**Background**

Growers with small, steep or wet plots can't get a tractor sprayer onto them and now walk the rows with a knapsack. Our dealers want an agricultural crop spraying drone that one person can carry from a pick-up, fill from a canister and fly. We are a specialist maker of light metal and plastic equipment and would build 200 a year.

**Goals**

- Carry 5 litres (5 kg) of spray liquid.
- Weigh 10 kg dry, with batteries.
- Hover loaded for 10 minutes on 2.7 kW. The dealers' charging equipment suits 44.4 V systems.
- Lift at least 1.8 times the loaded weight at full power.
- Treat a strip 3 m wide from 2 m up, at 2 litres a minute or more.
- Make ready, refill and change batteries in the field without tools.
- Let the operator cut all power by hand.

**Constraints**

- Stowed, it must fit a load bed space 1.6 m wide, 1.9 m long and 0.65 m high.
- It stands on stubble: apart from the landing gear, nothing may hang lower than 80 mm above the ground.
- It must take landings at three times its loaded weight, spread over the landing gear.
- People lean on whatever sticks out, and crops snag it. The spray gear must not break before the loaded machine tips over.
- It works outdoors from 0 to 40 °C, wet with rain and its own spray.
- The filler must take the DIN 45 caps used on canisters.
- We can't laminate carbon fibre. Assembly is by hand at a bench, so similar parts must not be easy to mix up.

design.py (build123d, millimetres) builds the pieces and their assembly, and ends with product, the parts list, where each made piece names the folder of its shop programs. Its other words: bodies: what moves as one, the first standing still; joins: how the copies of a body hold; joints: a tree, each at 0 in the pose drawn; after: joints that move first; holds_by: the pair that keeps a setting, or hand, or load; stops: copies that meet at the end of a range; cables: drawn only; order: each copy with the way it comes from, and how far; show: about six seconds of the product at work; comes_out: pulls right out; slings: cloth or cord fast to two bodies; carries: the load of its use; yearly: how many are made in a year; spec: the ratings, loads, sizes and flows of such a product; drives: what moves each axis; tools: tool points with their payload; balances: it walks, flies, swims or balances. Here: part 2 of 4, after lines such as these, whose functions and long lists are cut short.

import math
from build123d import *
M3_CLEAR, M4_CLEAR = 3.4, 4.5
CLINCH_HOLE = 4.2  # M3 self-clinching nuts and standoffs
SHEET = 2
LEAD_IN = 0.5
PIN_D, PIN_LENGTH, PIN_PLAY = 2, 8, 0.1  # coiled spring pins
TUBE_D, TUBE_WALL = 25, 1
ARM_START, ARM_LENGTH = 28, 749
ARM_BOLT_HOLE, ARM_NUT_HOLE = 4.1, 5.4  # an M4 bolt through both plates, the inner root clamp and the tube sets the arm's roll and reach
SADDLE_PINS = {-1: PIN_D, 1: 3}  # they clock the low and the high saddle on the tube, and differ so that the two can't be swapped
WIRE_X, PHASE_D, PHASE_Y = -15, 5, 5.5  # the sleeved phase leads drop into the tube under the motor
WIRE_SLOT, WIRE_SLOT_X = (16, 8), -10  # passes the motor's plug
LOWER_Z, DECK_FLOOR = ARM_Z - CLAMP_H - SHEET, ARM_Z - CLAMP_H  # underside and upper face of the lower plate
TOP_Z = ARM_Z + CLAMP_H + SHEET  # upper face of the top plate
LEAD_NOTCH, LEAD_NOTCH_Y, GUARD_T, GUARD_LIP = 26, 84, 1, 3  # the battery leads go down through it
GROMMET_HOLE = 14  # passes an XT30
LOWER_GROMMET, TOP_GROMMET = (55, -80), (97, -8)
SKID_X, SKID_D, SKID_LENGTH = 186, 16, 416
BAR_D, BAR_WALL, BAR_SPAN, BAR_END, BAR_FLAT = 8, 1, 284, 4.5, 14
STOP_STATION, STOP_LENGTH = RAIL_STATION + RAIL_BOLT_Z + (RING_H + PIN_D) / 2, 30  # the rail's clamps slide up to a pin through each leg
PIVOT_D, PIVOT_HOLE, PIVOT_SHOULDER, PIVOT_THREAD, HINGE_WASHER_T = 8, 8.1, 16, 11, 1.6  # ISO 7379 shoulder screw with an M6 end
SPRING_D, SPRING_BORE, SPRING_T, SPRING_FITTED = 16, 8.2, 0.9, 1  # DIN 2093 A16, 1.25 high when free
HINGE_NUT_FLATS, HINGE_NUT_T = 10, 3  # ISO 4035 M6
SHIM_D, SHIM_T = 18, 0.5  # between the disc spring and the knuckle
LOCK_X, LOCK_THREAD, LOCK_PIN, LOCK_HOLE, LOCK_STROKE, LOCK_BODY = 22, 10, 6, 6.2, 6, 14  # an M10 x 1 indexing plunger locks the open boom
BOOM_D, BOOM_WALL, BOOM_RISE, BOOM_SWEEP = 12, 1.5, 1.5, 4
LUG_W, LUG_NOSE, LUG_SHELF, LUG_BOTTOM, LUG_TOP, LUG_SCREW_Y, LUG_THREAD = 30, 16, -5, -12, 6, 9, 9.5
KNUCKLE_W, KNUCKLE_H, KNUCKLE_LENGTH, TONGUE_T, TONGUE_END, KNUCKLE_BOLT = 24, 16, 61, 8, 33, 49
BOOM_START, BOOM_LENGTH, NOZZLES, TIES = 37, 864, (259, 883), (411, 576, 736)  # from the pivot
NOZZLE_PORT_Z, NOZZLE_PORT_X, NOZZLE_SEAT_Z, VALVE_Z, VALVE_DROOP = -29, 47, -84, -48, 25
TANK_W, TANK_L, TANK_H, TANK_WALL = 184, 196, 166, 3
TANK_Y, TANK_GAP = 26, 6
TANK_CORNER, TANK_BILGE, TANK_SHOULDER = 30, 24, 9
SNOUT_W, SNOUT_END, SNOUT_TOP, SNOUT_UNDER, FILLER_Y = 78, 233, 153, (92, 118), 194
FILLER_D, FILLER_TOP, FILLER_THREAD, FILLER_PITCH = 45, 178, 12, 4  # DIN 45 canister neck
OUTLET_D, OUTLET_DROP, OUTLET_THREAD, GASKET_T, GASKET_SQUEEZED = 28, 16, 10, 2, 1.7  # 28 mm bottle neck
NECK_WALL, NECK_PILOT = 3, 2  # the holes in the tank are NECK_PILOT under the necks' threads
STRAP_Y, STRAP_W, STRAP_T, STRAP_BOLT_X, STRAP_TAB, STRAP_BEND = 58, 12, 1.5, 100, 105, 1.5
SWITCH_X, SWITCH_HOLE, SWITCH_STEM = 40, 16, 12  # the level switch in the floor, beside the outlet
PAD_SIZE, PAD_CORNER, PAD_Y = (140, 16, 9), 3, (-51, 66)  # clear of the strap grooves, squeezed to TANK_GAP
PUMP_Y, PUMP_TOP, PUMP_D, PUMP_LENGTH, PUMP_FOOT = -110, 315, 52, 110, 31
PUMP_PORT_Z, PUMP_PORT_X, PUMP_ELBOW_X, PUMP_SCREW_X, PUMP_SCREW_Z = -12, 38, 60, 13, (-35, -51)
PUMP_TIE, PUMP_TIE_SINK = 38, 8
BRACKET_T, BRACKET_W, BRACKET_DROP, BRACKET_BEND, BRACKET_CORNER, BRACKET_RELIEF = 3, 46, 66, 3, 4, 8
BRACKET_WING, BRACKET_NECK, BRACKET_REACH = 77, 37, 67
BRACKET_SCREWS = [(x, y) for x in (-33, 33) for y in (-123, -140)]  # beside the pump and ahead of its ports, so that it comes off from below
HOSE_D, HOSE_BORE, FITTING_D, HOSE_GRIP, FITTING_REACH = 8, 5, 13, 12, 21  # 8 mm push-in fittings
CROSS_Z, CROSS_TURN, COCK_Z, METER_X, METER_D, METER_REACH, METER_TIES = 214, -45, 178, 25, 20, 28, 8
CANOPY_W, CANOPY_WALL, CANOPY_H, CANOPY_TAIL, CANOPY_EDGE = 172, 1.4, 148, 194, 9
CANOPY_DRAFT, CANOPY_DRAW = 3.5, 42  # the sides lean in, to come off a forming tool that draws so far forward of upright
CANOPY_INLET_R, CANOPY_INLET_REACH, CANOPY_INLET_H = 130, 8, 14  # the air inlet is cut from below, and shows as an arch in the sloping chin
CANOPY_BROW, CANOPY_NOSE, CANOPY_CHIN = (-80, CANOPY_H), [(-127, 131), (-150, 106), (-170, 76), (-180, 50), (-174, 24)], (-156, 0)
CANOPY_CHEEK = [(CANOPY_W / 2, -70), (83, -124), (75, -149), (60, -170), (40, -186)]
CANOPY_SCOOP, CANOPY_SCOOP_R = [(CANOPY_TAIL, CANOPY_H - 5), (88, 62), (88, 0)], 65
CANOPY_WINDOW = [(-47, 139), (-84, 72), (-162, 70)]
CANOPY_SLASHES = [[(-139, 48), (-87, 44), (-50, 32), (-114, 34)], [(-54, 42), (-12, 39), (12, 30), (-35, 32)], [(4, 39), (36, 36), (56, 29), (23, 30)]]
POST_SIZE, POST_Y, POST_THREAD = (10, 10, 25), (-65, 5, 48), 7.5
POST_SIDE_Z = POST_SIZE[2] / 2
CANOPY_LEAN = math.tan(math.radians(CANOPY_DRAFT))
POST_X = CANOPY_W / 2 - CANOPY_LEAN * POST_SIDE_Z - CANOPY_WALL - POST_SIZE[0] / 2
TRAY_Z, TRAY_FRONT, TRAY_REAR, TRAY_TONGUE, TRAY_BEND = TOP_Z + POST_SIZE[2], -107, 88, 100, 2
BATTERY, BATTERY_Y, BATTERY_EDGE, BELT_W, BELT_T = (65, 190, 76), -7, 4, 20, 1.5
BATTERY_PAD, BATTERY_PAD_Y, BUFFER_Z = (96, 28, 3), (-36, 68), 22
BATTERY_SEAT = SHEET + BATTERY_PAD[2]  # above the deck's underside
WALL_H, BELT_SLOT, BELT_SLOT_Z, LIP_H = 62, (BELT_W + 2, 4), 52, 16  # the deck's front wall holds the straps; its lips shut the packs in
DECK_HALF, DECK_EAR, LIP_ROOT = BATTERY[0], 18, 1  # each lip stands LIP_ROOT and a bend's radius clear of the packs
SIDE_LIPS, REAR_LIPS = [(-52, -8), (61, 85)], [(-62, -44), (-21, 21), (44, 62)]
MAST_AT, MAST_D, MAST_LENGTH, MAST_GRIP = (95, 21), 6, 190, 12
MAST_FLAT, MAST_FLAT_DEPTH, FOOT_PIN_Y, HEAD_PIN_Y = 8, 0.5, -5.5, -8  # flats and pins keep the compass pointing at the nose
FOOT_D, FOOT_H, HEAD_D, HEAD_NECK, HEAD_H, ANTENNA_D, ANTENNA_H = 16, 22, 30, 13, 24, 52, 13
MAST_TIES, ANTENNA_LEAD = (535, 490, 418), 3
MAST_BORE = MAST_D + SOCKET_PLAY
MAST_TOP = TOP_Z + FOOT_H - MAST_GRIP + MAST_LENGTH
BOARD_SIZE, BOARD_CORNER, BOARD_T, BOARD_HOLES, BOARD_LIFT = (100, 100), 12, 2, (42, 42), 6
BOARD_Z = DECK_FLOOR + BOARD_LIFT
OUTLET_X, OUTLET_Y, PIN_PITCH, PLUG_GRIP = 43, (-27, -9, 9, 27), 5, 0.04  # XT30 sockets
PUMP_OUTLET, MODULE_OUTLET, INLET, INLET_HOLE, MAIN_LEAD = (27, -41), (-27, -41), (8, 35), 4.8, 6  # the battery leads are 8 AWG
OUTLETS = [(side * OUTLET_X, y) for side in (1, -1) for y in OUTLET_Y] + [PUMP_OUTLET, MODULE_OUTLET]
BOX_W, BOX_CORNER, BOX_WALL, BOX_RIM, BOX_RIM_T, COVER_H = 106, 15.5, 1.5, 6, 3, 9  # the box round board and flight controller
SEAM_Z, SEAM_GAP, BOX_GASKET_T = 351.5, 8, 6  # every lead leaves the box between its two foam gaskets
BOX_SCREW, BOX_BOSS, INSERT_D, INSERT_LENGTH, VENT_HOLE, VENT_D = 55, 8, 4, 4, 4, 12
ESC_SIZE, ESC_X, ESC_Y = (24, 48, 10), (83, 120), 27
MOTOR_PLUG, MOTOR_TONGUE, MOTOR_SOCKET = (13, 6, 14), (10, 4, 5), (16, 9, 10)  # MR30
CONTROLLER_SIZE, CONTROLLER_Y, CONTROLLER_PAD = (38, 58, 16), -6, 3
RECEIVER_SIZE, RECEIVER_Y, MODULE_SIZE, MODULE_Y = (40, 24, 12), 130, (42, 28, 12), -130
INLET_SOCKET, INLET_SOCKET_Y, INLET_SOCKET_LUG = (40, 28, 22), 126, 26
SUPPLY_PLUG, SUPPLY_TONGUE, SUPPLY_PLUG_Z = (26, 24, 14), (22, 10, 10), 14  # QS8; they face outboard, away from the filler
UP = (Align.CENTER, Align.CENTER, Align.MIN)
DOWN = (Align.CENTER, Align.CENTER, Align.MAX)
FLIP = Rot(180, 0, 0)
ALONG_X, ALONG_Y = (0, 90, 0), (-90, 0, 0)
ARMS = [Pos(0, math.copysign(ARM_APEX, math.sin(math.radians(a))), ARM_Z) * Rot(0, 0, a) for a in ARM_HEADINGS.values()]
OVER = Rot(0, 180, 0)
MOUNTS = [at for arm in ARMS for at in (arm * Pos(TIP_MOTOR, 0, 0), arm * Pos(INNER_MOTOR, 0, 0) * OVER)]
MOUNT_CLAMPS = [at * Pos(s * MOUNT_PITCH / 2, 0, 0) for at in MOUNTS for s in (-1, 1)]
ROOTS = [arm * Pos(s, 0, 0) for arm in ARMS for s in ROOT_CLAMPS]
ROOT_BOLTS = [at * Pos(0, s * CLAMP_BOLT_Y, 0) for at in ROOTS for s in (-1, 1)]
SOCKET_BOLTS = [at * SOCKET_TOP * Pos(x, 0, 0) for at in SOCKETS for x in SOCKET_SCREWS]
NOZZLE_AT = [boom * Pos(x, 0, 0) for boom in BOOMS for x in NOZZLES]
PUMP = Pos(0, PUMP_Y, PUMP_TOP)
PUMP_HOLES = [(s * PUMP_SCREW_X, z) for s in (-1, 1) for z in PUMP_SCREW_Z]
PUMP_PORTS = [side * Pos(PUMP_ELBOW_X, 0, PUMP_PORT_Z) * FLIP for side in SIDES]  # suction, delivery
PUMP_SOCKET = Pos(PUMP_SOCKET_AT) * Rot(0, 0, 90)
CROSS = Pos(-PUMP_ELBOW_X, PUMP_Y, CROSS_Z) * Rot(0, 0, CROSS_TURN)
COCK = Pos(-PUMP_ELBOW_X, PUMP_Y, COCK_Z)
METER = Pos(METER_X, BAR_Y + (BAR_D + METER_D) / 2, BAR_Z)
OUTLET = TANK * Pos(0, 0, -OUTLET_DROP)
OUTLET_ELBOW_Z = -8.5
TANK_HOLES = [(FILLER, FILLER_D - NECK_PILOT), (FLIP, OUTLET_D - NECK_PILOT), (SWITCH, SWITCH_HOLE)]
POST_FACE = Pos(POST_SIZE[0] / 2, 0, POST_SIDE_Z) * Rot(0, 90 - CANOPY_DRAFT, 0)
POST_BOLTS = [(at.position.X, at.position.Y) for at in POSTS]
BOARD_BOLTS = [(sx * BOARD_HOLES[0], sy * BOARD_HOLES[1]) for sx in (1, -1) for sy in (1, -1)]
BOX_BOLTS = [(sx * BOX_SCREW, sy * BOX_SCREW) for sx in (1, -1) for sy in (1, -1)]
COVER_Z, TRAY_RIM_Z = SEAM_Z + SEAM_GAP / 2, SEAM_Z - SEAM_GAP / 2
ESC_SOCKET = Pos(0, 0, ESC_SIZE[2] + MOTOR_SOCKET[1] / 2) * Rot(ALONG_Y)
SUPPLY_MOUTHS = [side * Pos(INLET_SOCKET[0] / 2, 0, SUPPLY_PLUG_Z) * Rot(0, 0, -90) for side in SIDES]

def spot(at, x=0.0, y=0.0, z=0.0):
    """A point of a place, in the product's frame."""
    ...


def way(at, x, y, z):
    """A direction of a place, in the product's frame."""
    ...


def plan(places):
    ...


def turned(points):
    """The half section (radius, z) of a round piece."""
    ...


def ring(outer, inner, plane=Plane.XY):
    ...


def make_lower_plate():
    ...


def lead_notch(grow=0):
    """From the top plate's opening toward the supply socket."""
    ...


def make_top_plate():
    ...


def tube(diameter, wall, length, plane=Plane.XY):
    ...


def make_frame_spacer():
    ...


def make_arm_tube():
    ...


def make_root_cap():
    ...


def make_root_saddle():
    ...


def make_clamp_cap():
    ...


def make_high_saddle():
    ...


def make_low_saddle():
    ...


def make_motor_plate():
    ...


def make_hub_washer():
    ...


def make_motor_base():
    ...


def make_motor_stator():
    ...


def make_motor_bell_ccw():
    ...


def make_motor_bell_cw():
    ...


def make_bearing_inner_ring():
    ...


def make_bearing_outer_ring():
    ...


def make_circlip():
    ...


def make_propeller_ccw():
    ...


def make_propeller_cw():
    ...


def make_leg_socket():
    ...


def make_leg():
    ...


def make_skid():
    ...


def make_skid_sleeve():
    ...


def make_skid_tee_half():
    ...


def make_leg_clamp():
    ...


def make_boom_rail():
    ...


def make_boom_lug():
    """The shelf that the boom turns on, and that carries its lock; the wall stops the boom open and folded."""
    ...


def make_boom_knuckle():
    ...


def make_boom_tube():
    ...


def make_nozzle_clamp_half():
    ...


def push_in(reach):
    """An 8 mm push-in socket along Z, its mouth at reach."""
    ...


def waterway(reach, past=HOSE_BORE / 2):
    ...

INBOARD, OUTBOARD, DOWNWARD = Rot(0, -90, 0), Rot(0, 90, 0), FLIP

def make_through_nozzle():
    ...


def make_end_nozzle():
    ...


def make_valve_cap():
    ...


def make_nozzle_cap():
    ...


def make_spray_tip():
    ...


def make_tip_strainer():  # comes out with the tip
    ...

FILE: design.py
def make_pump_motor():
    socket = motor_socket()
    with BuildPart() as motor:
        with BuildSketch(Plane.XY.offset(-27.5)):
            RectangleRounded(PUMP_D, PUMP_D, 12)
        extrude(amount=-16.5)
        revolve(turned([(0, -44), (PUMP_D / 2 - 0.5, -44), (PUMP_D / 2 - 0.5, -50), (PUMP_D / 2, -50), (PUMP_D / 2, 2 - PUMP_LENGTH), (PUMP_D / 2 - 2, -PUMP_LENGTH), (8, -PUMP_LENGTH), (6, -PUMP_LENGTH - 8), (0, -PUMP_LENGTH - 8)]), Axis.Z)
        with Locations((0, PUMP_FOOT, sum(PUMP_SCREW_Z) / 2)):
            Box(BRACKET_W - 2, 16, 27, align=(Align.CENTER, Align.MAX, Align.CENTER))
        with Locations((0, 0, -PUMP_LENGTH)), GridLocations(36, 0, 2, 1):  # tie screws
            Cylinder(3, 3, align=DOWN)
        with Locations(PUMP_SOCKET):  # supply and speed signal
            add(socket)
            with Locations((0, MOTOR_SOCKET[1] / 2, 0)):
                Box(MOTOR_SOCKET[0], 10, MOTOR_SOCKET[2], align=(Align.CENTER, Align.MIN, Align.MAX))
        revolve(turned([(0, -27.5), (18, -27.5), (18, -44), (3.05, -44), (3.05, -56), (18.5, -56), (18.5, 6 - PUMP_LENGTH), (3.05, 6 - PUMP_LENGTH), (3.05, -PUMP_LENGTH - 5), (0, -PUMP_LENGTH - 5)]), Axis.Z, mode=Mode.SUBTRACT)
        with Locations(*[(x, PUMP_FOOT, z) for x, z in PUMP_HOLES]):
            Cylinder(2, 19, rotation=ALONG_Y, mode=Mode.SUBTRACT)
        with Locations((0, 0, -27.5)), GridLocations(PUMP_TIE, PUMP_TIE, 2, 2):
            Cylinder(1.5, 8, align=DOWN, mode=Mode.SUBTRACT)
    return motor.part


def make_pump_armature():  # magnet rotor, shaft and wobble cam
    with BuildPart() as rotor:
        revolve(turned([(0, -32), (15, -32), (15, -36), (8, -38), (8, -43.8), (3, -43.8), (3, -56.2), (8, -56.2), (14, -61), (18, -61), (18, -92), (14, -92), (7, -96), (7, 7 - PUMP_LENGTH), (3, 7 - PUMP_LENGTH),
                        (3, -PUMP_LENGTH - 4), (0, -PUMP_LENGTH - 4)]), Axis.Z)
        with Locations((0, 0, -76.5)), PolarLocations(17, 8):
            Box(8, 2, 31, mode=Mode.SUBTRACT)
    return rotor.part


def make_hose_cross():
    socket, bore = push_in(FITTING_REACH), waterway(FITTING_REACH)
    with BuildPart() as cross:
        Box(11, 11, 11)
        with Locations(Pos(), DOWNWARD, INBOARD, OUTBOARD):
            add(socket)
        with Locations(Pos(), DOWNWARD, INBOARD, OUTBOARD):
            add(bore, mode=Mode.SUBTRACT)
    return cross.part


def make_drain_cock():
    socket, bore, stem = push_in(FITTING_REACH + 3), waterway(FITTING_REACH + 3), CROSS_Z - COCK_Z - FITTING_REACH + HOSE_GRIP
    with BuildPart() as cock:
        Cylinder(9, 20, rotation=ALONG_X)
        Cylinder(HOSE_D / 2, stem, align=UP)
        with Locations(DOWNWARD):
            add(socket)
            add(bore, mode=Mode.SUBTRACT)
        Cylinder(2.3, stem, align=UP, mode=Mode.SUBTRACT)
        Cylinder(6, 20, rotation=ALONG_X, mode=Mode.SUBTRACT)
        with Locations((-10, -4.5, -4.5)):  # stop for the lever
            Box(5, 1.5, 1.5, align=(Align.MAX, Align.MAX, Align.MAX))
    return cock.part


def make_cock_plug():
    with BuildPart() as plug:
        Cylinder(6, 20, rotation=ALONG_X)
        with Locations((10, 0, 0)):
            Cylinder(7, 1.5, rotation=ALONG_X, align=UP)
        with Locations(Pos(-10, 0, 0) * INBOARD):
            Cylinder(6.2, 4, align=UP)
            Cone(4, 2, 18, align=UP)
        with Locations((-16, -4, 0)):
            Box(3, 24, 6, align=(Align.MAX, Align.MIN, Align.CENTER))
        Cylinder(2.3, 14, rotation=ALONG_Y, mode=Mode.SUBTRACT)
    return plug.part


def make_flow_meter():
    socket, bore = push_in(METER_REACH), waterway(METER_REACH)
    with BuildPart() as meter:
        Cylinder(METER_D / 2, 24, rotation=ALONG_X)
        with Locations(INBOARD, OUTBOARD):
            add(socket)
        with Locations(INBOARD, OUTBOARD):
            add(bore, mode=Mode.SUBTRACT)
        Cylinder(6, 14, rotation=ALONG_X, mode=Mode.SUBTRACT)
    return meter.part


def screw_cap(neck, depth):
    with BuildPart() as cap:
        revolve(turned([(0, 0), (neck / 2, 0), (neck / 2, -depth), (neck / 2 + 2.5, -depth), (neck / 2 + 2.5, 1), (neck / 2 + 1, 2.5), (0, 2.5)]), Axis.Z)
        with Locations((0, 0, -depth)), PolarLocations(neck / 2 + 2.5, 12):
            Box(2, 2, depth, align=UP)
    return cap.part


def make_filler_cap():
    shell = screw_cap(FILLER_D, FILLER_THREAD)
    with BuildPart() as cap:
        add(shell)
        Cylinder(5, 6, align=UP)
        Hole(0.75)  # breather
    return cap.part


def make_outlet_cap():
    shell, socket, bore = screw_cap(OUTLET_D, OUTLET_THREAD), push_in(FITTING_REACH + 4), waterway(FITTING_REACH + 4)
    with BuildPart() as cap:
        with Locations(DOWNWARD):
            add(shell)
        Cylinder(6, 6 - OUTLET_ELBOW_Z, align=DOWN)
        Cylinder(7, 14, align=UP)  # strainer
        with Locations(Pos(0, 0, OUTLET_ELBOW_Z - 1) * INBOARD):
            add(socket)
            add(bore, mode=Mode.SUBTRACT)
        Cylinder(2.2, 3 - OUTLET_ELBOW_Z, align=DOWN, mode=Mode.SUBTRACT)
        Cylinder(5.5, 12.5, align=UP, mode=Mode.SUBTRACT)
        with Locations((0, 0, 7)), PolarLocations(6, 6):  # windows, covered by 50 mesh gauze with openings of 0.3
            Box(4, 4, 9, mode=Mode.SUBTRACT)
    return cap.part


def mouth(at, reach):
    """Where a hose leaves a socket, and which way."""
    return spot(at, z=reach), way(at, 0, 0, 1)


def hose(start, end, *corners, lead=18):
    """Polyurethane hose, pushed home in a socket at each end; it bends round each corner as widely as it can."""
    (a, out), (b, back) = start, end
    points = [a - out * HOSE_GRIP, a + out * lead, *map(Vector, corners), b + back * lead, b - back * HOSE_GRIP]
    room = [lead - 1, *[(q - p).length / 2 - 0.25 for p, q in zip(points[1:-2], points[2:-1])], lead - 1]
    with BuildPart() as piece:
        with BuildLine() as path:
            here = points[0]
            for k, (before, corner, after) in enumerate(zip(points, points[1:], points[2:])):
                coming, going, tangent = (corner - before).normalized(), (after - corner).normalized(), min(room[k:k + 2])
                Line(here, corner - coming * tangent)
                here = corner + going * tangent
                TangentArc(corner - coming * tangent, here, tangent=coming)
            Line(here, points[-1])
        sweep(ring(HOSE_D, HOSE_BORE, Plane(points[0], z_dir=out)), path.line)
    return piece.part


def make_outlet_hose():
    return hose(mouth(OUTLET * Pos(0, 0, OUTLET_ELBOW_Z - 1) * INBOARD, FITTING_REACH + 4), mouth(METER * INBOARD, METER_REACH), (-66, -22, 131), lead=24)


def make_suction_hose():
    return hose(mouth(METER * OUTBOARD, METER_REACH), mouth(PUMP * PUMP_PORTS[0], FITTING_REACH), (84, -84, 176), (64, -104, 228), lead=22)


def make_delivery_hose():
    return tube(HOSE_D, (HOSE_D - HOSE_BORE) / 2, PUMP_TOP + PUMP_PORT_Z - CROSS_Z - 2 * (FITTING_REACH - HOSE_GRIP))


def make_drain_hose():
    return hose(mouth(COCK * DOWNWARD, FITTING_REACH + 3), (Vector(-80, -110, 106), Vector(0.6, 0, 0.8)), lead=14)


def make_port_feed_hose():
    return hose(mouth(CROSS * OUTBOARD, FITTING_REACH), mouth(NOZZLE_AT[0] * Pos(0, 0, NOZZLE_PORT_Z) * INBOARD, NOZZLE_PORT_X),
                (-12, -132, 170), (40, -104, 141), (100, -94, 143), (146, -50, 182), (190, -33, 230), (244, -18, 247), (312, -3, 226), lead=22)


def make_starboard_feed_hose():
    return hose(mouth(CROSS * INBOARD, FITTING_REACH), mouth(NOZZLE_AT[2] * Pos(0, 0, NOZZLE_PORT_Z) * INBOARD, NOZZLE_PORT_X),
                (-135, -46, 174), (-205, -18, 168), (-272, -2, 168), (-335, 11, 197), lead=22)


HOSE_UNDER_BOOM = -(BOOM_D + HOSE_D) / 2


def make_boom_hose():
    """From the inner nozzle up to the boom, along its underside, and down to the outer nozzle."""
    a, b = NOZZLES[0] + NOZZLE_PORT_X, NOZZLES[1] - NOZZLE_PORT_X
    with BuildPart() as piece:
        with BuildLine() as path:
            Line((a - HOSE_GRIP, 0, NOZZLE_PORT_Z), (a, 0, NOZZLE_PORT_Z))
            Spline((a, 0, NOZZLE_PORT_Z), (TIES[0] - 5, 0, HOSE_UNDER_BOOM), tangents=((1, 0, 0), (1, 0, 0)))
            Line((TIES[0] - 5, 0, HOSE_UNDER_BOOM), (TIES[-1] + 5, 0, HOSE_UNDER_BOOM))
            Spline((TIES[-1] + 5, 0, HOSE_UNDER_BOOM), (b, 0, NOZZLE_PORT_Z), tangents=((1, 0, 0), (1, 0, 0)))
            Line((b, 0, NOZZLE_PORT_Z), (b + HOSE_GRIP, 0, NOZZLE_PORT_Z))
        sweep(ring(HOSE_D, HOSE_BORE, Plane.YZ.offset(a - HOSE_GRIP).shift_origin((a - HOSE_GRIP, 0, NOZZLE_PORT_Z))), path.line)
    return piece.part


def cable_tie(first, second):
    """Drawn tight round two rounds that lie along X, the second under the first."""
    drop, lean = (first + second) / 2, math.asin((first - second) / (first + second))
    with BuildPart() as tie:
        with BuildSketch(Plane.YZ):
            for grow, mode in ((1, Mode.ADD), (0, Mode.SUBTRACT)):
                a, b = first / 2 + grow, second / 2 + grow
                upper, lower = (a * math.cos(lean), -a * math.sin(lean)), (b * math.cos(lean), -drop - b * math.sin(lean))
                with BuildLine():
                    ThreePointArc(upper, (0, a), (-upper[0], upper[1]))
                    Line((-upper[0], upper[1]), (-lower[0], lower[1]))
                    ThreePointArc((-lower[0], lower[1]), (0, -drop - b), lower)
                    Line(lower, upper)
                make_face(mode=mode)
        extrude(amount=1.8, both=True)
        with Locations((0, 0, -drop - second / 2 - 0.2)):
            Box(5, 4.5, 4, align=DOWN)
    return tie.part


def make_hose_tie():
    return cable_tie(BOOM_D, HOSE_D)


def make_mast_tie():
    return cable_tie(MAST_D, ANTENNA_LEAD)


def make_meter_tie():
    return cable_tie(METER_D, BAR_D)


# ---------------------------------------------------------------- tank and pump bracket
def tank_body(inset=0.0):
    """The tank's outside, or with inset the room in it."""
    half_w, half_l = TANK_W / 2 - inset, TANK_L / 2 - inset
    ramp = inset * math.tan(math.radians(22.5))

    def girth(y, depth):
        with BuildSketch(Plane.XZ.offset(-y)) as section:
            with Locations((0, TANK_H / 2)):
                Rectangle(2 * (half_w - depth), TANK_H - 2 * (inset + depth))
            fillet(section.vertices().group_by(Axis.Y)[0], TANK_BILGE - inset - depth)
            fillet(section.vertices().group_by(Axis.Y)[-1], TANK_SHOULDER - inset - depth)
        return section.sketch

    with BuildPart() as groove:
        edge = STRAP_W / 2 + 0.5 + ramp
        Box(2 * TANK_W, 2 * (edge + STRAP_T), 3 * TANK_H)
        loft([girth(-edge - STRAP_T - 0.5, -0.5), girth(-edge, STRAP_T), girth(edge, STRAP_T), girth(edge + STRAP_T + 0.5, -0.5)], ruled=True, mode=Mode.SUBTRACT)
    with BuildPart() as snout:  # the filler stands clear of the frame's tail and the battery plugs, with room for a funnel
        fall = (SNOUT_UNDER[1] - SNOUT_UNDER[0]) / (SNOUT_END - TANK_L / 2)
        under = lambda y: SNOUT_UNDER[0] + fall * (y - TANK_L / 2) + inset * math.hypot(1, fall)
        with BuildSketch(Plane.YZ):
            Polygon((70, under(70)), (SNOUT_END - inset, under(SNOUT_END - inset)), (SNOUT_END - inset, SNOUT_TOP - inset), (70, SNOUT_TOP - inset), align=None)
        extrude(amount=SNOUT_W / 2 - inset, both=True)
        fillet(snout.edges().filter_by_position(Axis.Y, 71, 1000), 10 - inset)
    with BuildPart() as tank:
        with BuildSketch(Plane.XY.offset(inset)):
            RectangleRounded(2 * half_w, 2 * half_l, TANK_CORNER - inset)
        extrude(amount=TANK_H - 2 * inset)
        fillet(tank.edges().group_by(Axis.Z)[0], TANK_BILGE - inset)
        fillet(tank.edges().group_by(Axis.Z)[-1], TANK_SHOULDER - inset)
        add(snout.part)
        fillet(max(tank.faces().filter_by(Axis.Y).filter_by_position(Axis.Y, half_l - 0.1, half_l + 0.1), key=lambda f: f.area).inner_wires()[0].edges(), 3 + inset)
        with GridLocations(0, 2 * STRAP_Y, 1, 2):
            add(groove.part, mode=Mode.SUBTRACT)
    return tank.part


def make_tank():
    outside, room = tank_body(), tank_body(TANK_WALL)
    with BuildPart() as tank:
        add(outside)
        add(room, mode=Mode.SUBTRACT)
        for at, d in TANK_HOLES:
            with Locations(at):
                Cylinder(d / 2, 4 * TANK_WALL, mode=Mode.SUBTRACT)
    return tank.part


def weld_neck(d, height):
    """A threaded neck, spun into its hole until the flange melts to the wall."""
    bore, pilot = d / 2 - NECK_WALL, (d - NECK_PILOT) / 2
    with BuildPart() as neck:
        revolve(turned([(bore, -2.5), (pilot - 0.5, -2.5), (pilot, -2), (pilot, 0), (d / 2 + 5, 0), (d / 2 + 5, 2), (d / 2, 3), (d / 2, height), (bore, height)]), Axis.Z)
    return neck.part


def make_filler_neck():
    return weld_neck(FILLER_D, FILLER_TOP - SNOUT_TOP)


def make_outlet_neck():
    return weld_neck(OUTLET_D, OUTLET_DROP - GASKET_SQUEEZED)


def make_outlet_gasket():
    return tube(OUTLET_D - 0.2, NECK_WALL, GASKET_T)


def make_tank_strap():
    top, side = TANK_H + TANK_GAP, TANK_W / 2
    with BuildPart() as strap:
        with BuildSketch(Plane.XZ) as section:
            Polygon((0, 0), (side, 0), (side, top - STRAP_T), (STRAP_TAB, top - STRAP_T), (STRAP_TAB, top), (side - STRAP_T, top), (side - STRAP_T, STRAP_T), (0, STRAP_T), align=None)
            for corner, radius in (((side, 0), TANK_BILGE), ((side - STRAP_T, STRAP_T), TANK_BILGE - STRAP_T), ((side, top - STRAP_T), STRAP_BEND), ((side - STRAP_T, top), STRAP_BEND + STRAP_T)):
                fillet(section.vertices().sort_by_distance(corner)[0], radius)
            mirror(about=Plane.YZ)
        extrude(amount=STRAP_W / 2, both=True)
        with GridLocations(2 * STRAP_BOLT_X, 0, 2, 1):
            Hole(M3_CLEAR / 2)
    return strap.part


def foam_pad(length, width, thickness):
    with BuildPart() as pad:
        with BuildSketch():
            RectangleRounded(length, width, PAD_CORNER)
        extrude(amount=thickness)
    return pad.part


def make_tank_pad():
    return foam_pad(*PAD_SIZE)


BRACKET = Pos(0, PUMP_Y + PUMP_FOOT, LOWER_Z)
BRACKET_FLANGE_HOLES = [(x, y - BRACKET.position.Y) for x, y in BRACKET_SCREWS]
BRACKET_RELIEFS = [(x, y - BRACKET.position.Y) for x, y in plan(ROOT_BOLTS) if abs(x) < BRACKET_W / 2 and y < 0]
BRACKET_HOLES = [(x, z + PUMP_TOP - LOWER_Z) for x, z in PUMP_HOLES]


def bracket_outline(end):
    """The pump bracket in the flat, its web reaching back to end."""
    half = [(BRACKET_W / 2, end), (BRACKET_W / 2, -BRACKET_NECK), (BRACKET_WING / 2, -BRACKET_NECK), (BRACKET_WING / 2, -BRACKET_REACH)]
    with BuildSketch() as flange:
        Polygon(*[(-x, y) for x, y in half], *reversed(half), align=None)
        fillet(flange.vertices().filter_by_position(Axis.Y, -1000, -BRACKET_NECK), BRACKET_CORNER)
        with Locations(*BRACKET_FLANGE_HOLES):
            Circle(M3_CLEAR / 2, mode=Mode.SUBTRACT)
        with Locations(*BRACKET_RELIEFS):  # room for the heads of two saddle screws
            Circle(BRACKET_RELIEF / 2, mode=Mode.SUBTRACT)
    return flange.sketch


def bent_strip(corners, thickness, radius):
    """The section of a sheet bent square at each corner, in the YZ plane; the corners are on its outside, which lies to the right."""
    outer = [Vector(p) for p in corners]
    lefts = [(b - a).normalized().rotate(Axis.Z, 90) * thickness for a, b in zip(outer, outer[1:])]
    inner = [p + a + b for p, a, b in zip(outer, [Vector(), *lefts], [*lefts, Vector()])]
    with BuildSketch(Plane.YZ) as section:
        Polygon(*outer, *reversed(inner), align=None)
        for points, r in ((inner, radius), (outer, radius + thickness)):
            for corner in points[1:-1]:
                fillet(section.vertices().sort_by_distance(corner)[0], r)
    return section.sketch


def make_pump_bracket():
    root = -BRACKET_BEND - 1
    with BuildPart() as bracket:
        extrude(bracket_outline(root), BRACKET_T, dir=(0, 0, -1))
        extrude(bent_strip([(BRACKET_T, -BRACKET_DROP), (BRACKET_T, 0), (root, 0)], BRACKET_T, BRACKET_BEND), BRACKET_W / 2, both=True)
        fillet(bracket.edges().filter_by(Axis.Y).group_by(Axis.Z)[0], BRACKET_CORNER)
        with Locations(Plane.XZ), Locations(*BRACKET_HOLES):
            Hole(M4_CLEAR / 2)
    return bracket.part


# ---------------------------------------------------------------- canopy, battery deck, mast
def fair(points, ends, inset, steps=24):
    """A spline through points, moved by inset to its left."""
    curve = Edge.make_spline([Vector(p) for p in points], [Vector(t) for t in ends])
    return Spline(*[curve @ (k / steps) + (curve % (k / steps)).rotate(Axis.Z, 90) * inset for k in range(steps + 1)], tangents=ends)


def canopy_body(inset=0.0, past=20):
    """The side profile cut to the plan, with the crease between them rounded; it runs on past the tail and the floor."""
    far = CANOPY_TAIL + past - inset
    with BuildSketch(Plane.YZ) as profile:
        with BuildLine():
            nose = fair([CANOPY_BROW, *CANOPY_NOSE, CANOPY_CHIN, (CANOPY_CHIN[0] + 16, -20)], ((-1, 0), (0.6, -0.8)), inset)
            foot = nose @ 1 + nose % 1 * past
            Polyline(nose @ 1, foot, (far, foot.Y), (far, CANOPY_H - inset), nose @ 0)
        make_face()
    with BuildSketch() as plan_view:  # bounds the port side only
        with BuildLine():
            cheek = fair(CANOPY_CHEEK, ((0, -1), (-0.85, -0.53)), -inset)
            Polyline(cheek @ 0, ((cheek @ 0).X, far + 10), (-far, far + 10), (-far, -200), (10, -200), cheek @ 1)
        make_face()
    with BuildPart() as side:
        extrude(plan_view.sketch, 2 * CANOPY_H, dir=(-CANOPY_LEAN, 0, 1), both=True)
    with BuildPart() as body:
        extrude(profile.sketch, CANOPY_W, both=True)
        add(side.part, mode=Mode.INTERSECT)
        mirror(side.part, about=Plane.YZ, mode=Mode.INTERSECT)
        crease = [e for e in body.edges() if min(abs((e @ t).X) for t in (0, 0.5, 1)) > 20 and abs((e @ 0).Y - (e @ 1).Y) > 1 and abs(e.center().Z - foot.Y) > 1]
        fillet(crease, CANOPY_EDGE - inset)
    return body.part


def canopy_scoop():
    """The rear edge of a side, from the tail down to the floor."""
    with BuildLine() as scoop:
        FilletPolyline(*CANOPY_SCOOP, radius=CANOPY_SCOOP_R)
    return scoop.line


def canopy_rim():
    """What lies beyond the canopy's edge: the floor, the open tail through which the batteries slide, and the air inlet."""
    far = 3 * CANOPY_TAIL
    scoop = canopy_scoop()
    with BuildPart() as beyond:
        with BuildSketch(Plane.YZ):
            with BuildLine():
                add(scoop)
                Polyline(CANOPY_SCOOP[-1], (-far, 0), (-far, -far), (far, -far), (far, far), Vector(CANOPY_SCOOP[0]) + Vector(0, far).rotate(Axis.Z, CANOPY_DRAW), CANOPY_SCOOP[0])
            make_face()
        extrude(amount=CANOPY_W, both=True)
        with BuildSketch(), Locations((0, CANOPY_CHIN[0] - CANOPY_INLET_REACH)):
            Circle(CANOPY_INLET_R, align=(Align.CENTER, Align.MIN))
            Rectangle(CANOPY_W, 2 * CANOPY_INLET_REACH, align=(Align.CENTER, Align.MIN), mode=Mode.INTERSECT)
        extrude(amount=CANOPY_INLET_H, both=True)
    return beyond.part


def canopy_openings():
    """Window, vent slashes and screw holes of a side."""
    with BuildSketch(Plane.YZ) as openings:
        for corners in (CANOPY_WINDOW, *CANOPY_SLASHES):
            Polygon(*reversed(corners), align=None)
        fillet(openings.vertices(), 1.1)
        with Locations(*[(y, POST_SIDE_Z) for y in POST_Y[1:]]):
            Circle(M3_CLEAR / 2)
    return openings.sketch


def make_canopy():
    outside, room, beyond = canopy_body(), canopy_body(CANOPY_WALL), canopy_rim()
    with BuildPart() as canopy:
        add(outside)
        add(room, mode=Mode.SUBTRACT)
        add(beyond, mode=Mode.SUBTRACT)
        extrude(canopy_openings(), CANOPY_W, both=True, mode=Mode.SUBTRACT)
    return canopy.part


def make_deck_post():  # its outer face leans with the canopy
    thick, wide, high = POST_SIZE
    with BuildPart() as post:
        with Locations((-thick / 2, 0, 0)):
            Box(2 * thick, wide, high, align=(Align.MIN, Align.CENTER, Align.MIN))
        split(bisect_by=Plane(POST_FACE), keep=Keep.BOTTOM)
        with Locations(Pos(0, 0, high), FLIP):
            Hole(1.25, POST_THREAD + 1.5)
            Hole(1.5, POST_THREAD)
        with Locations(POST_FACE):
            Hole(1.5)
    return post.part


def deck_outline(front):
    """The battery deck without its lips, its tongue reaching forward to front."""
    edge, waist = POST_X + POST_SIZE[0] / 2 - 1.2, TRAY_TONGUE / 2
    half = [(DECK_HALF, TRAY_REAR), (DECK_HALF, POST_Y[0] - DECK_EAR), (waist, TRAY_FRONT + 10), (waist, front)]
    with BuildSketch() as deck:
        Polygon(*[(-x, y) for x, y in half], *reversed(half), align=None)
        with Locations(*[(0, y) for y in POST_Y]):
            RectangleRounded(2 * edge, DECK_EAR, 4)
        with Locations(*POST_BOLTS):
            Circle(M3_CLEAR / 2, mode=Mode.SUBTRACT)
        with Locations((0, 16)), GridLocations(BATTERY[0], 0, 2, 1):
            RectangleRounded(44, 68, 8, mode=Mode.SUBTRACT)
        with Locations((0, -70)), GridLocations(TRAY_TONGUE / 2, 0, 2, 1):
            RectangleRounded(36, 30, 8, mode=Mode.SUBTRACT)
    return deck.sketch


def deck_flange(width, height):
    """Bent up toward -Y from an edge that lies along X."""
    back = -LIP_ROOT - TRAY_BEND - SHEET
    with BuildPart() as flange:
        extrude(bent_strip([(back, height), (back, 0), (0, 0)], SHEET, TRAY_BEND), width / 2, both=True)
        fillet(flange.edges().filter_by(Axis.Y).group_by(Axis.Z)[-1], PAD_CORNER)
    return flange.part


WALL_Y = TRAY_FRONT + SHEET + TRAY_BEND + LIP_ROOT
DECK_FLANGES = [  # place, width, height
    (Pos(0, WALL_Y), TRAY_TONGUE, WALL_H),
    *[(Pos((a + b) / 2, TRAY_REAR) * Rot(0, 0, 180), b - a, LIP_H) for a, b in REAR_LIPS],
    *[(Pos(s * DECK_HALF, (a + b) / 2) * Rot(0, 0, s * 90), b - a, LIP_H) for s in (1, -1) for a, b in SIDE_LIPS],
]


def make_battery_deck():
    flanges = [at * deck_flange(width, height) for at, width, height in DECK_FLANGES]
    with BuildPart() as deck:
        extrude(deck_outline(WALL_Y), SHEET, dir=(0, 0, 1))
        add(flanges)
        with BuildSketch(Plane.XZ), Locations((0, BELT_SLOT_Z)), GridLocations(BATTERY[0], 0, 2, 1):
            RectangleRounded(*BELT_SLOT, 1, align=(Align.CENTER, Align.MIN))
        extrude(amount=-TRAY_FRONT, mode=Mode.SUBTRACT)
    return deck.part


def make_mast():
    with BuildPart() as mast:
        Cylinder(MAST_D / 2, MAST_LENGTH, align=UP)
        with Locations(*[(MAST_D / 2 - MAST_FLAT_DEPTH, 0, z) for z in (MAST_GRIP / 2, MAST_LENGTH - MAST_GRIP / 2)]):
            Box(MAST_D, MAST_D, MAST_FLAT, align=(Align.MIN, Align.CENTER, Align.CENTER), mode=Mode.SUBTRACT)
    return mast.part


def make_mast_foot():
    with BuildPart() as foot:
        Cylinder(FOOT_D / 2, FOOT_H, align=UP)
        chamfer(foot.edges().filter_by(GeomType.CIRCLE), 0.5)
        Hole(2)
        with Locations((0, 0, FOOT_H)):
            Hole(MAST_BORE / 2, MAST_GRIP)
        with Locations(Pos(0, 0, FOOT_H - MAST_GRIP / 2) * OUTBOARD):
            Cylinder(1.5, FOOT_D, align=UP, mode=Mode.SUBTRACT)
        with Locations((0, FOOT_PIN_Y, 0)):
            Cylinder(PIN_D / 2, PIN_LENGTH - SHEET, align=UP, mode=Mode.SUBTRACT)
    return foot.part


HEAD_PROFILE = [(HEAD_NECK / 2 - 0.5, 0), (HEAD_NECK / 2, 0.5), (HEAD_NECK / 2, 10), (HEAD_D / 2, HEAD_H - 2), (HEAD_D / 2, HEAD_H)]


def make_mast_head():
    with BuildPart() as head:
        revolve(turned([(0, 0), *HEAD_PROFILE, (0, HEAD_H)]), Axis.Z)
        Cylinder(MAST_BORE / 2, MAST_GRIP, align=UP, mode=Mode.SUBTRACT)
        with Locations(Pos(0, 0, MAST_GRIP / 2) * OUTBOARD):
            Cylinder(1.5, HEAD_D, align=UP, mode=Mode.SUBTRACT)
        with Locations((0, HEAD_PIN_Y, HEAD_H)):
            Cylinder(PIN_D / 2, PIN_LENGTH - SHEET, align=DOWN, mode=Mode.SUBTRACT)
    return head.part


# ---------------------------------------------------------------- electrics
def make_distribution_board():
    with BuildPart() as board:
        with BuildSketch():
            RectangleRounded(*BOARD_SIZE, BOARD_CORNER)
        extrude(amount=BOARD_T)
        with Locations(*BOARD_BOLTS):
            Hole(1.6)
        with Locations((0, INLET[1])), GridLocations(2 * INLET[0], 0, 2, 1):
            Hole(INLET_HOLE / 2)
        with Locations(*OUTLETS), GridLocations(0, PIN_PITCH, 1, 2):
            Hole(0.9)
    return board.part

def box_outline(grow):
    with BuildSketch() as outline:
        RectangleRounded(BOX_W + 2 * grow, BOX_W + 2 * grow, BOX_CORNER + grow)
    return outline.sketch


def box_half(height):
    """Open downward. Its rim has an ear at each corner, and gives the gasket room round the battery leads."""
    outside, room, rim = box_outline(0), box_outline(-BOX_WALL), box_outline(BOX_RIM - BOX_WALL)
    with BuildPart() as half:
        extrude(outside, height)
        fillet(half.edges().group_by(Axis.Z)[-1], 2)
        with BuildSketch():
            add(rim)
            with PolarLocations(math.hypot(BOX_SCREW, BOX_SCREW) - 3, 4, 45):
                SlotCenterToCenter(6, BOX_BOSS)
        extrude(amount=BOX_RIM_T)
        extrude(room, height - BOX_WALL, mode=Mode.SUBTRACT)
        with Locations((0, BOX_W / 2, -SEAM_GAP / 2)), GridLocations(2 * INLET[0], 0, 2, 1):
            Cylinder((MAIN_LEAD + BOX_GASKET_T - 1) / 2, 2 * BOX_RIM, rotation=ALONG_Y, mode=Mode.SUBTRACT)
    return half.part


def make_electronics_tray():  # the board's screws hold it down
    depth = TRAY_RIM_Z - DECK_FLOOR
    shell = Pos(0, 0, depth) * OVER * box_half(depth)
    with BuildPart() as tray:
        add(shell)
        with Locations(*BOARD_BOLTS):  # sleeves round the standoffs
            Cylinder(CLINCH_HOLE / 2 + 1.8, BOARD_LIFT, align=UP)
            Hole(CLINCH_HOLE / 2 + 0.3)
        with Locations((0, 0, depth + SEAM_GAP)), Locations(*BOX_BOLTS):  # the cover stops on these, with the gaskets squeezed by a third
            Cylinder(BOX_BOSS / 2, SEAM_GAP, align=DOWN)
            Hole(INSERT_D / 2, SEAM_GAP - 1)
    return tray.part


def make_electronics_cover():
    shell = box_half(COVER_H)
    with BuildPart() as cover:
        add(shell)
        with Locations(*BOX_BOLTS):
            Hole(M3_CLEAR / 2)
        Hole(VENT_HOLE / 2)  # lets the barometer breathe
    return cover.part


def make_box_gasket():
    outside, inside = box_outline(BOX_RIM - BOX_WALL), box_outline(-BOX_WALL)
    with BuildPart() as gasket:
        extrude(outside, BOX_GASKET_T)
        extrude(inside, BOX_GASKET_T, mode=Mode.SUBTRACT)
    return gasket.part


def make_vent_membrane():
    with BuildPart() as membrane:
        Cylinder(VENT_D / 2, 0.4, align=UP)
    return membrane.part


def make_damping_pad():
    return foam_pad(CONTROLLER_SIZE[0] - 4, CONTROLLER_SIZE[1] - 4, CONTROLLER_PAD)


def make_battery_pad():
    return foam_pad(*BATTERY_PAD)


def case(size, corner, edge):
    with BuildPart() as box:
        with BuildSketch():
            RectangleRounded(*size[:2], corner)
        extrude(amount=size[2])
        chamfer(box.edges().group_by(Axis.Z)[-1], edge)
    return box.part


def make_flight_controller():
    shell = case(CONTROLLER_SIZE, 3, 1.5)
    with BuildPart() as unit:
        add(shell)
        with Locations((0, 0, 8)):  # keyed plugs: four motor signals a side, four ports at each end
            with GridLocations(CONTROLLER_SIZE[0], 11, 2, 4):
                Box(6, 8, 4)
            with GridLocations(8, CONTROLLER_SIZE[1], 4, 2):
                Box(6, 6, 4)
    return unit.part


def keyed(size):
    """A plug's section: two corners are cut off, so that it goes in one way only."""
    with BuildSketch() as section:
        Rectangle(*size[:2])
        chamfer(section.vertices().group_by(Axis.X)[-1], 1.2)
    return section.sketch


def motor_socket():
    with BuildPart() as socket:
        Box(*MOTOR_SOCKET, align=DOWN)
        extrude(keyed(MOTOR_TONGUE), -MOTOR_TONGUE[2], mode=Mode.SUBTRACT)
    return socket.part


def make_motor_plug():
    with BuildPart() as plug:
        extrude(keyed(MOTOR_PLUG), MOTOR_PLUG[2])
        extrude(keyed([size + PLUG_GRIP for size in MOTOR_TONGUE]), -MOTOR_TONGUE[2])
    return plug.part


def make_speed_controller():
    shell, socket = case(ESC_SIZE, 2, 0.8), motor_socket()
    with BuildPart() as unit:
        add(shell)
        with Locations((0, ESC_SIZE[1] / 4, ESC_SIZE[2])), GridLocations(4, 0, 5, 1):  # fins
            Box(2, ESC_SIZE[1] / 2 - 6, 6, mode=Mode.SUBTRACT)
        with Locations(ESC_SOCKET):
            add(socket)
    return unit.part


def make_receiver():
    return case(RECEIVER_SIZE, 2, 1)


def make_power_module():
    return case(MODULE_SIZE, 2, 1)


def make_antenna():
    with BuildPart() as antenna:
        Cylinder(ANTENNA_D / 2, ANTENNA_H, align=UP)
        fillet(antenna.edges().group_by(Axis.Z)[-1], 8)
        fillet(antenna.edges().group_by(Axis.Z)[0], 3)
        with Locations((0, HEAD_PIN_Y, 0)):  # marks the compass's heading
            Cylinder((PIN_D + PIN_PLAY) / 2, SHEET + LEAD_IN, align=UP, mode=Mode.SUBTRACT)
    return antenna.part


def make_sensor_seal():
    groove, bore = SWITCH_HOLE / 2 + 0.2, SWITCH_STEM / 2 - 0.2
    with BuildPart() as seal:
        revolve(turned([(bore, 2), (11, 2), (11, 0), (groove, 0), (groove, -TANK_WALL - 0.3), (groove + 0.8, -TANK_WALL - 0.3), (groove - 0.7, -6), (bore, -6)]), Axis.Z)
    return seal.part


def make_level_sensor():  # an optical switch, pushed in from below; its prism falls dry with 0.2 litres left
    stem = SWITCH_STEM / 2
    with BuildPart() as switch:
        revolve(turned([(0, 10), (7, 10), (7, 4), (10, 4), (10, 2), (stem, 2), (stem, -6.5), (4, -7.5), (0, -11.5)]), Axis.Z)
    return switch.part


def xt30(height):
    with BuildSketch() as section:
        Rectangle(5.2, 10.2)
        chamfer(section.vertices().group_by(Axis.Y)[-1], 1.5)
    with BuildPart() as shell:
        extrude(section.sketch, height)
    return shell.part


def make_board_socket():  # XT30
    shell = xt30(4)
    with BuildPart() as socket:
        add(shell)
        Box(3.6 + PLUG_GRIP, 7.6 + PLUG_GRIP, 9, align=UP)
    return socket.part


def make_lead_plug():  # XT30
    shell = xt30(10)
    with BuildPart() as plug:
        add(shell)
        Box(3.6, 7.6, 5, align=UP, mode=Mode.SUBTRACT)
    return plug.part


def make_supply_socket():  # two QS8 in series
    with BuildPart() as socket:
        Box(*INLET_SOCKET, align=UP)
        with BuildSketch():
            SlotCenterToCenter(2 * INLET_SOCKET_LUG, 9)
        extrude(amount=3)
        with GridLocations(2 * INLET_SOCKET_LUG, 0, 2, 1):
            Hole(M3_CLEAR / 2)
        with Locations(*SUPPLY_MOUTHS):
            Box(*SUPPLY_TONGUE, align=(Align.CENTER, Align.MAX, Align.CENTER), mode=Mode.SUBTRACT)
    return socket.part


def make_supply_plug():  # QS8 with anti-spark contact
    wide, long, high = SUPPLY_TONGUE
    with BuildPart() as plug:
        Box(*SUPPLY_PLUG, align=(Align.CENTER, Align.MIN, Align.CENTER))
        chamfer(plug.edges().filter_by(Axis.Y).group_by(Axis.X)[-1], 1.5)
        Box(wide + PLUG_GRIP, long, high + PLUG_GRIP, align=(Align.CENTER, Align.MAX, Align.CENTER))
    return plug.part


def make_battery():
    with BuildPart() as pack:
        Box(*BATTERY)
        fillet(pack.edges(), BATTERY_EDGE)
        with BuildSketch(Plane.YZ.offset(-BATTERY[0] / 2 + BATTERY_EDGE + 1)), Locations((BATTERY[1] / 2, 0)):  # webbing loop to draw it out by
            SlotOverall(52, 30)
            SlotOverall(50, 28, mode=Mode.SUBTRACT)
        extrude(amount=14)
    return pack.part


def make_battery_strap():  # lengthwise round one pack and the deck, through the front wall; it is closed in the open tail
    nose, top = BATTERY_Y - BATTERY[1] / 2, BATTERY[2] + BATTERY_SEAT
    with BuildPart() as strap:
        with BuildSketch(Plane.YZ):
            for grow, mode in ((BELT_T, Mode.ADD), (0, Mode.SUBTRACT)):
                with BuildSketch(mode=mode) as loop:
                    Polygon((TRAY_REAR + grow, -grow), (TRAY_REAR + grow, top + grow), (nose - grow, top + grow), (nose - grow, BELT_SLOT_Z + grow),
                            (TRAY_FRONT - grow, BELT_SLOT_Z + grow), (TRAY_FRONT - grow, -grow), align=None)
                    fillet(loop.vertices().group_by(Axis.Y)[-1] + [loop.vertices().sort_by_distance((TRAY_FRONT, 0))[0]], BATTERY_EDGE + grow)
        extrude(amount=BELT_W / 2, both=True)
        with Locations((0, TRAY_REAR + BELT_T, top - 16)):  # cinch buckle and hook-and-loop overlap
            Box(BELT_W + 4, 4, 8, align=(Align.CENTER, Align.MIN, Align.MIN))
            Box(BELT_W, BELT_T, 45, align=(Align.CENTER, Align.MIN, Align.MAX))
    return strap.part


# ---------------------------------------------------------------- standard parts
def cap_screw(d, length):
    """ISO 4762"""
    head, key = {3: (5.5, 2.5), 4: (7, 3)}[d]
    with BuildPart() as screw:
        revolve(turned([(0, -length), (0.38 * d, -length), (d / 2, 0.12 * d - length), (d / 2, 0), (head / 2, 0), (head / 2, 0.9 * d), (head / 2 - 0.1 * d, d), (0, d)]), Axis.Z)
        with BuildSketch(Plane.XY.offset(d)):
            RegularPolygon(key / 2, 6, major_radius=False)
        extrude(amount=-0.55 * d, mode=Mode.SUBTRACT)
    return screw.part


def button_screw(d, length):
    """ISO 7380"""
    head, high, key = 1.9 * d, 0.55 * d, {3: 2, 4: 2.5}[d]
    with BuildPart() as screw:
        with BuildSketch(Plane.XZ):
            with BuildLine():
                Polyline((0.42 * d, high), (0, high), (0, -length), (0.38 * d, -length), (d / 2, 0.12 * d - length), (d / 2, 0), (head / 2, 0), (head / 2, 0.15 * high))
                RadiusArc((0.42 * d, high), (head / 2, 0.15 * high), 1.1 * d)
            make_face()
        revolve(axis=Axis.Z)
        with BuildSketch(Plane.XY.offset(high)):
            RegularPolygon(key / 2, 6, major_radius=False)
        extrude(amount=-0.65 * high, mode=Mode.SUBTRACT)
    return screw.part


def make_tapping_screw():
    """2.9 x 13, for plastics"""
    with BuildPart() as screw:
        revolve(turned([(0, -13), (0.3, -13), (1.45, -10.7), (1.45, 0), (2.75, 0), (2.75, 1.4), (1.8, 2.4), (0, 2.4)]), Axis.Z)
        with Locations((0, 0, 2.4)), PolarLocations(0, 2, 0, 180):
            Box(3, 0.7, 2.6, mode=Mode.SUBTRACT)
    return screw.part


def make_set_screw():
    """ISO 4026 M3x4"""
    with BuildPart() as screw:
        Cylinder(1.5, 4, align=DOWN)
        chamfer(screw.edges().group_by(Axis.Z)[0], 0.35)
        with BuildSketch():
            RegularPolygon(0.75, 6, major_radius=False)
        extrude(amount=-1.5, mode=Mode.SUBTRACT)
    return screw.part


def lock_nut(d):
    """ISO 10511"""
    flats, body, high = {3: (5.5, 2.4, 4), 4: (7, 3.2, 5)}[d]
    with BuildPart() as nut:
        with BuildSketch():
            RegularPolygon(flats / 2, 6, major_radius=False)
        extrude(amount=body)
        with Locations((0, 0, body)):
            Cone(0.47 * flats, 0.4 * flats, high - body, align=UP)
        Hole(d / 2)
    return nut.part


def clinch_nut(d):
    shank, body, high = {3: (CLINCH_HOLE, 6.3, 1.5), 4: (ARM_NUT_HOLE, 7.9, 2)}[d]
    with BuildPart() as nut:
        revolve(turned([(d / 2, -0.9), (shank / 2, -0.9), (shank / 2, 0), (body / 2, 0), (body / 2, high), (d / 2, high)]), Axis.Z)
    return nut.part


def make_cover_insert():
    with BuildPart() as insert:
        extrude(ring(INSERT_D, 3), -INSERT_LENGTH)
    return insert.part


def spring_pin(d, length):
    """ISO 8750"""
    with BuildPart() as pin:
        Cylinder(d / 2, length, align=UP)
        chamfer(pin.edges().filter_by(GeomType.CIRCLE), 0.2)
        Hole(d / 4)
    return pin.part


def make_board_standoff():
    return tube(CLINCH_HOLE, 0.6, SHEET + BOARD_LIFT)


def make_friction_washer():
    return tube(KNUCKLE_W - 2, (KNUCKLE_W - 2 - SPRING_BORE) / 2, -LUG_SHELF - TONGUE_T / 2)


def make_disc_spring():
    """As the hinge nut sets it, at about 900 N."""
    cone = SPRING_FITTED - SPRING_T + 0.04
    with BuildPart() as spring:
        revolve(turned([(SPRING_D / 2, 0), (SPRING_D / 2, SPRING_T), (SPRING_BORE / 2, SPRING_T + cone), (SPRING_BORE / 2, cone)]), Axis.Z)
    return spring.part


def make_hinge_shim():
    return tube(SHIM_D, (SHIM_D - SPRING_BORE) / 2, SHIM_T)


def make_lock_body():
    thread, step = LUG_SHELF - LUG_BOTTOM, -2 - LOCK_STROKE
    with BuildPart() as body:
        with BuildSketch():
            RegularPolygon(6.5, 6, major_radius=False)
        extrude(amount=-5)
        with Locations((0, 0, thread)):
            Cylinder(LOCK_THREAD / 2, thread + LOCK_BODY, align=DOWN)
            CounterBoreHole(2.05, LOCK_PIN / 2 + 0.03, thread - step)
    return body.part


def make_lock_pin():  # pin and knob; the unit's own spring holds it in the knuckle
    tip, r, knob = LUG_SHELF - LUG_BOTTOM + LOCK_STROKE, LOCK_PIN / 2, -LOCK_BODY
    with BuildPart() as pin:
        revolve(turned([(0, tip), (r - LEAD_IN, tip), (r, tip - LEAD_IN), (r, -2), (2, -2), (2, knob), (5, knob), (5, knob - 6), (9, knob - 9), (9, knob - 12), (6, knob - 14), (0, knob - 14)]), Axis.Z)
    return pin.part


def make_hinge_bolt():
    end = -PIVOT_SHOULDER - PIVOT_THREAD
    with BuildPart() as bolt:
        revolve(turned([(0, end), (2.3, end), (3, end + 0.7), (3, -PIVOT_SHOULDER), (PIVOT_D / 2 - 0.3, -PIVOT_SHOULDER), (PIVOT_D / 2, 0.3 - PIVOT_SHOULDER), (PIVOT_D / 2, 0), (6.5, 0), (6.5, 5), (6, 5.5), (0, 5.5)]), Axis.Z)
        with BuildSketch(Plane.XY.offset(5.5)):
            RegularPolygon(2, 6, major_radius=False)
        extrude(amount=-3.3, mode=Mode.SUBTRACT)
    return bolt.part


def make_hinge_nut():
    """One sets the disc spring; a second is jammed against it, so that folding the boom can't undo it."""
    with BuildPart() as nut:
        with BuildSketch():
            RegularPolygon(HINGE_NUT_FLATS / 2, 6, major_radius=False)
        extrude(amount=HINGE_NUT_T)
        Hole(3)
    return nut.part


def make_hinge_washer():
    """ISO 7089 M6"""
    return tube(12, 2.8, HINGE_WASHER_T)


def tube_plug(diameter, wall, lip, crown):
    """Three soft ribs stand over the tube's bore."""
    bore = diameter / 2 - wall
    ribs = [point for z in (-8, -5.5, -3) for point in ((bore - 0.4, z), (bore + 0.25, z + 1), (bore + 0.25, z + 1.6), (bore - 0.4, z + 1.6))]
    with BuildPart() as plug:
        revolve(turned([(0, 0), (bore - 1.8, 0), (bore - 1.8, -8), *ribs, (bore - 0.4, 0), (lip / 2, 0), (lip / 2, crown / 2), (lip / 2 - crown / 2, crown), (0, crown)]), Axis.Z)
    return plug.part


def make_arm_plug():
    return tube_plug(TUBE_D, TUBE_WALL, TUBE_D, 2)


def make_arm_bush():  # shuts the tube round the two sleeves of phase leads, and is slit to go over them
    plug = tube_plug(TUBE_D, TUBE_WALL, TUBE_D, 1.5)
    with BuildPart() as bush:
        add(plug)
        with GridLocations(0, 2 * PHASE_Y, 1, 2):
            Hole(PHASE_D / 2 + 0.2)
    return bush.part


def make_skid_plug():
    return tube_plug(SKID_D, TUBE_WALL, 22, 8)


def make_boom_plug():
    return tube_plug(BOOM_D, BOOM_WALL, BOOM_D, 2)


def make_plate_grommet():  # slit, and fitted after the plugs have gone through
    hole, lip, bore = GROMMET_HOLE / 2, GROMMET_HOLE / 2 + 1.5, GROMMET_HOLE / 2 - 2
    with BuildPart() as grommet:
        revolve(turned([(bore, -1), (lip, -1), (lip, 0), (hole, 0), (hole, SHEET), (lip, SHEET), (lip, SHEET + 1), (bore, SHEET + 1)]), Axis.Z)
    return grommet.part


def make_edge_guard():
    outside, edge, inside = lead_notch(GUARD_LIP), lead_notch(), lead_notch(-GUARD_T)
    with BuildPart() as guard:
        extrude(outside, SHEET / 2 + GUARD_T, both=True)
        extrude(outside, SHEET / 2, both=True, mode=Mode.SUBTRACT)
        extrude(edge, SHEET / 2, both=True)
        extrude(inside, SHEET / 2 + GUARD_T, both=True, mode=Mode.SUBTRACT)
    return guard.part


def make_arm_grommet():  # slit, and fitted after the plug has gone through
    with BuildPart() as grommet:
        with BuildSketch():
            SlotOverall(WIRE_SLOT[0] + 3, WIRE_SLOT[1] + 3)
        extrude(amount=TUBE_D)
        extrude(ring(TUBE_D + 2, TUBE_D - 2 * TUBE_WALL - 2, Plane.YZ), WIRE_SLOT[0], both=True, mode=Mode.INTERSECT)
        extrude(ring(TUBE_D, TUBE_D - 2 * TUBE_WALL, Plane.YZ), WIRE_SLOT[0], both=True, mode=Mode.SUBTRACT)
        with BuildSketch(Plane.XY.offset(TUBE_D / 2 - TUBE_WALL - 1.2)):
            SlotOverall(*WIRE_SLOT)
        extrude(amount=2.6)
        with Locations(((WIRE_SLOT[1] - WIRE_SLOT[0]) / 2, 0)):
            Hole(PHASE_D / 2 + 0.5)
    return grommet.part


# ---------------------------------------------------------------- assembly
if __name__ == "__main__":
    clamp_cap, root_cap, root_saddle, low_saddle, high_saddle = make_clamp_cap(), make_root_cap(), make_root_saddle(), make_low_saddle(), make_high_saddle()
    motor_plate, arm_tube, tapping_screw = make_motor_plate(), make_arm_tube(), make_tapping_screw()
    motor_base, stator, bell_ccw, bell_cw, circlip = make_motor_base(), make_motor_stator(), make_motor_bell_ccw(), make_motor_bell_cw(), make_circlip()
    inner_ring, outer_ring = make_bearing_inner_ring(), make_bearing_outer_ring()
    prop_ccw, prop_cw, prop_washer = make_propeller_ccw(), make_propeller_cw(), make_hub_washer()
    spacer, leg_socket, leg, skid, sleeve = make_frame_spacer(), make_leg_socket(), make_leg(), make_skid(), make_skid_sleeve()
    tee_half, leg_clamp, rail, lug, knuckle = make_skid_tee_half(), make_leg_clamp(), make_boom_rail(), make_boom_lug(), make_boom_knuckle()
    boom_tube, nozzle_clamp, boom_hose, hose_tie, meter_tie = make_boom_tube(), make_nozzle_clamp_half(), make_boom_hose(), make_hose_tie(), make_meter_tie()
    through_nozzle, end_nozzle, valve_cap, nozzle_cap, spray_tip = make_through_nozzle(), make_end_nozzle(), make_valve_cap(), make_nozzle_cap(), make_spray_tip()
    tank_strap, tank_pad, battery_pad, post, arm_bush = make_tank_strap(), make_tank_pad(), make_battery_pad(), make_deck_post(), make_arm_bush()
    esc, board_socket, lead_plug, battery, supply_plug = make_speed_controller(), make_board_socket(), make_lead_plug(), make_battery(), make_supply_plug()
    arm_plug, skid_plug, boom_plug, plate_grommet, arm_grommet = make_arm_plug(), make_skid_plug(), make_boom_plug(), make_plate_grommet(), make_arm_grommet()
    motor_plug, strainer, box_gasket, cover_insert, battery_strap = make_motor_plug(), make_tip_strainer(), make_box_gasket(), make_cover_insert(), make_battery_strap()
    small_pin, large_pin, stop_pin = spring_pin(PIN_D, PIN_LENGTH), spring_pin(SADDLE_PINS[1], PIN_LENGTH), spring_pin(PIN_D, STOP_LENGTH)
    hinge_shim, lock_body, lock_pin = make_hinge_shim(), make_lock_body(), make_lock_pin()
    m3x6, m3x20, m3x25, m3x30, m4x35, m4x40, m4x45 = (cap_screw(*size) for size in ((3, 6), (3, 20), (3, 25), (3, 30), (4, 35), (4, 40), (4, 45)))
    button_m3x6, button_m3x8, button_m3x12, button_m4x10, button_m4x12 = (button_screw(*size) for size in ((3, 6), (3, 8), (3, 12), (4, 10), (4, 12)))
    nut_m3, nut_m4, hinge_nut, clinch_m3, clinch_m4, standoff, set_screw = lock_nut(3), lock_nut(4), make_hinge_nut(), clinch_nut(3), clinch_nut(4), make_board_standoff(), make_set_screw()
    friction_washer, disc_spring, hinge_bolt, hinge_washer, mast_tie = make_friction_washer(), make_disc_spring(), make_hinge_bolt(), make_hinge_washer(), make_mast_tie()
    board_top, head_z = BOARD_Z + BOARD_T, MAST_TOP - MAST_GRIP

    assembly = Compound(children=[
        Pos(0, 0, LOWER_Z) * make_lower_plate(),  # Lower plate-1
        Pos(0, 0, TOP_Z - SHEET) * make_top_plate(),  # Top plate-1
        *[at * Pos(0, 0, SHEET) * spacer for at in SOCKET_BOLTS],  # Frame spacer
        Pos(*LOWER_GROMMET, LOWER_Z) * plate_grommet,  # Plate grommet-1
        Pos(*TOP_GROMMET, TOP_Z - SHEET) * plate_grommet,  # Plate grommet-2
        Pos(0, 0, TOP_Z - SHEET / 2) * make_edge_guard(),  # Edge guard-1

        *[arm * Pos(ARM_START, 0, 0) * arm_tube for arm in ARMS],  # Arm tube
        *[arm * Pos(ARM_START + ARM_LENGTH, 0, 0) * OUTBOARD * arm_plug for arm in ARMS],  # Arm plug
        *[arm * Pos(ARM_START, 0, 0) * INBOARD * arm_bush for arm in ARMS],  # Arm bush
        *[at * Pos(WIRE_SLOT_X, 0, 0) * arm_grommet for at in MOUNTS],  # Arm grommet
        *[at * FLIP * clamp_cap for at in MOUNT_CLAMPS],  # Clamp cap
        *[at * root_cap for at in ROOTS],  # Root cap
        *[at * FLIP * root_saddle for at in ROOTS],  # Root saddle
        *[at * low_saddle for at in MOUNT_CLAMPS[0::2]],  # Low saddle
        *[at * high_saddle for at in MOUNT_CLAMPS[1::2]],  # High saddle
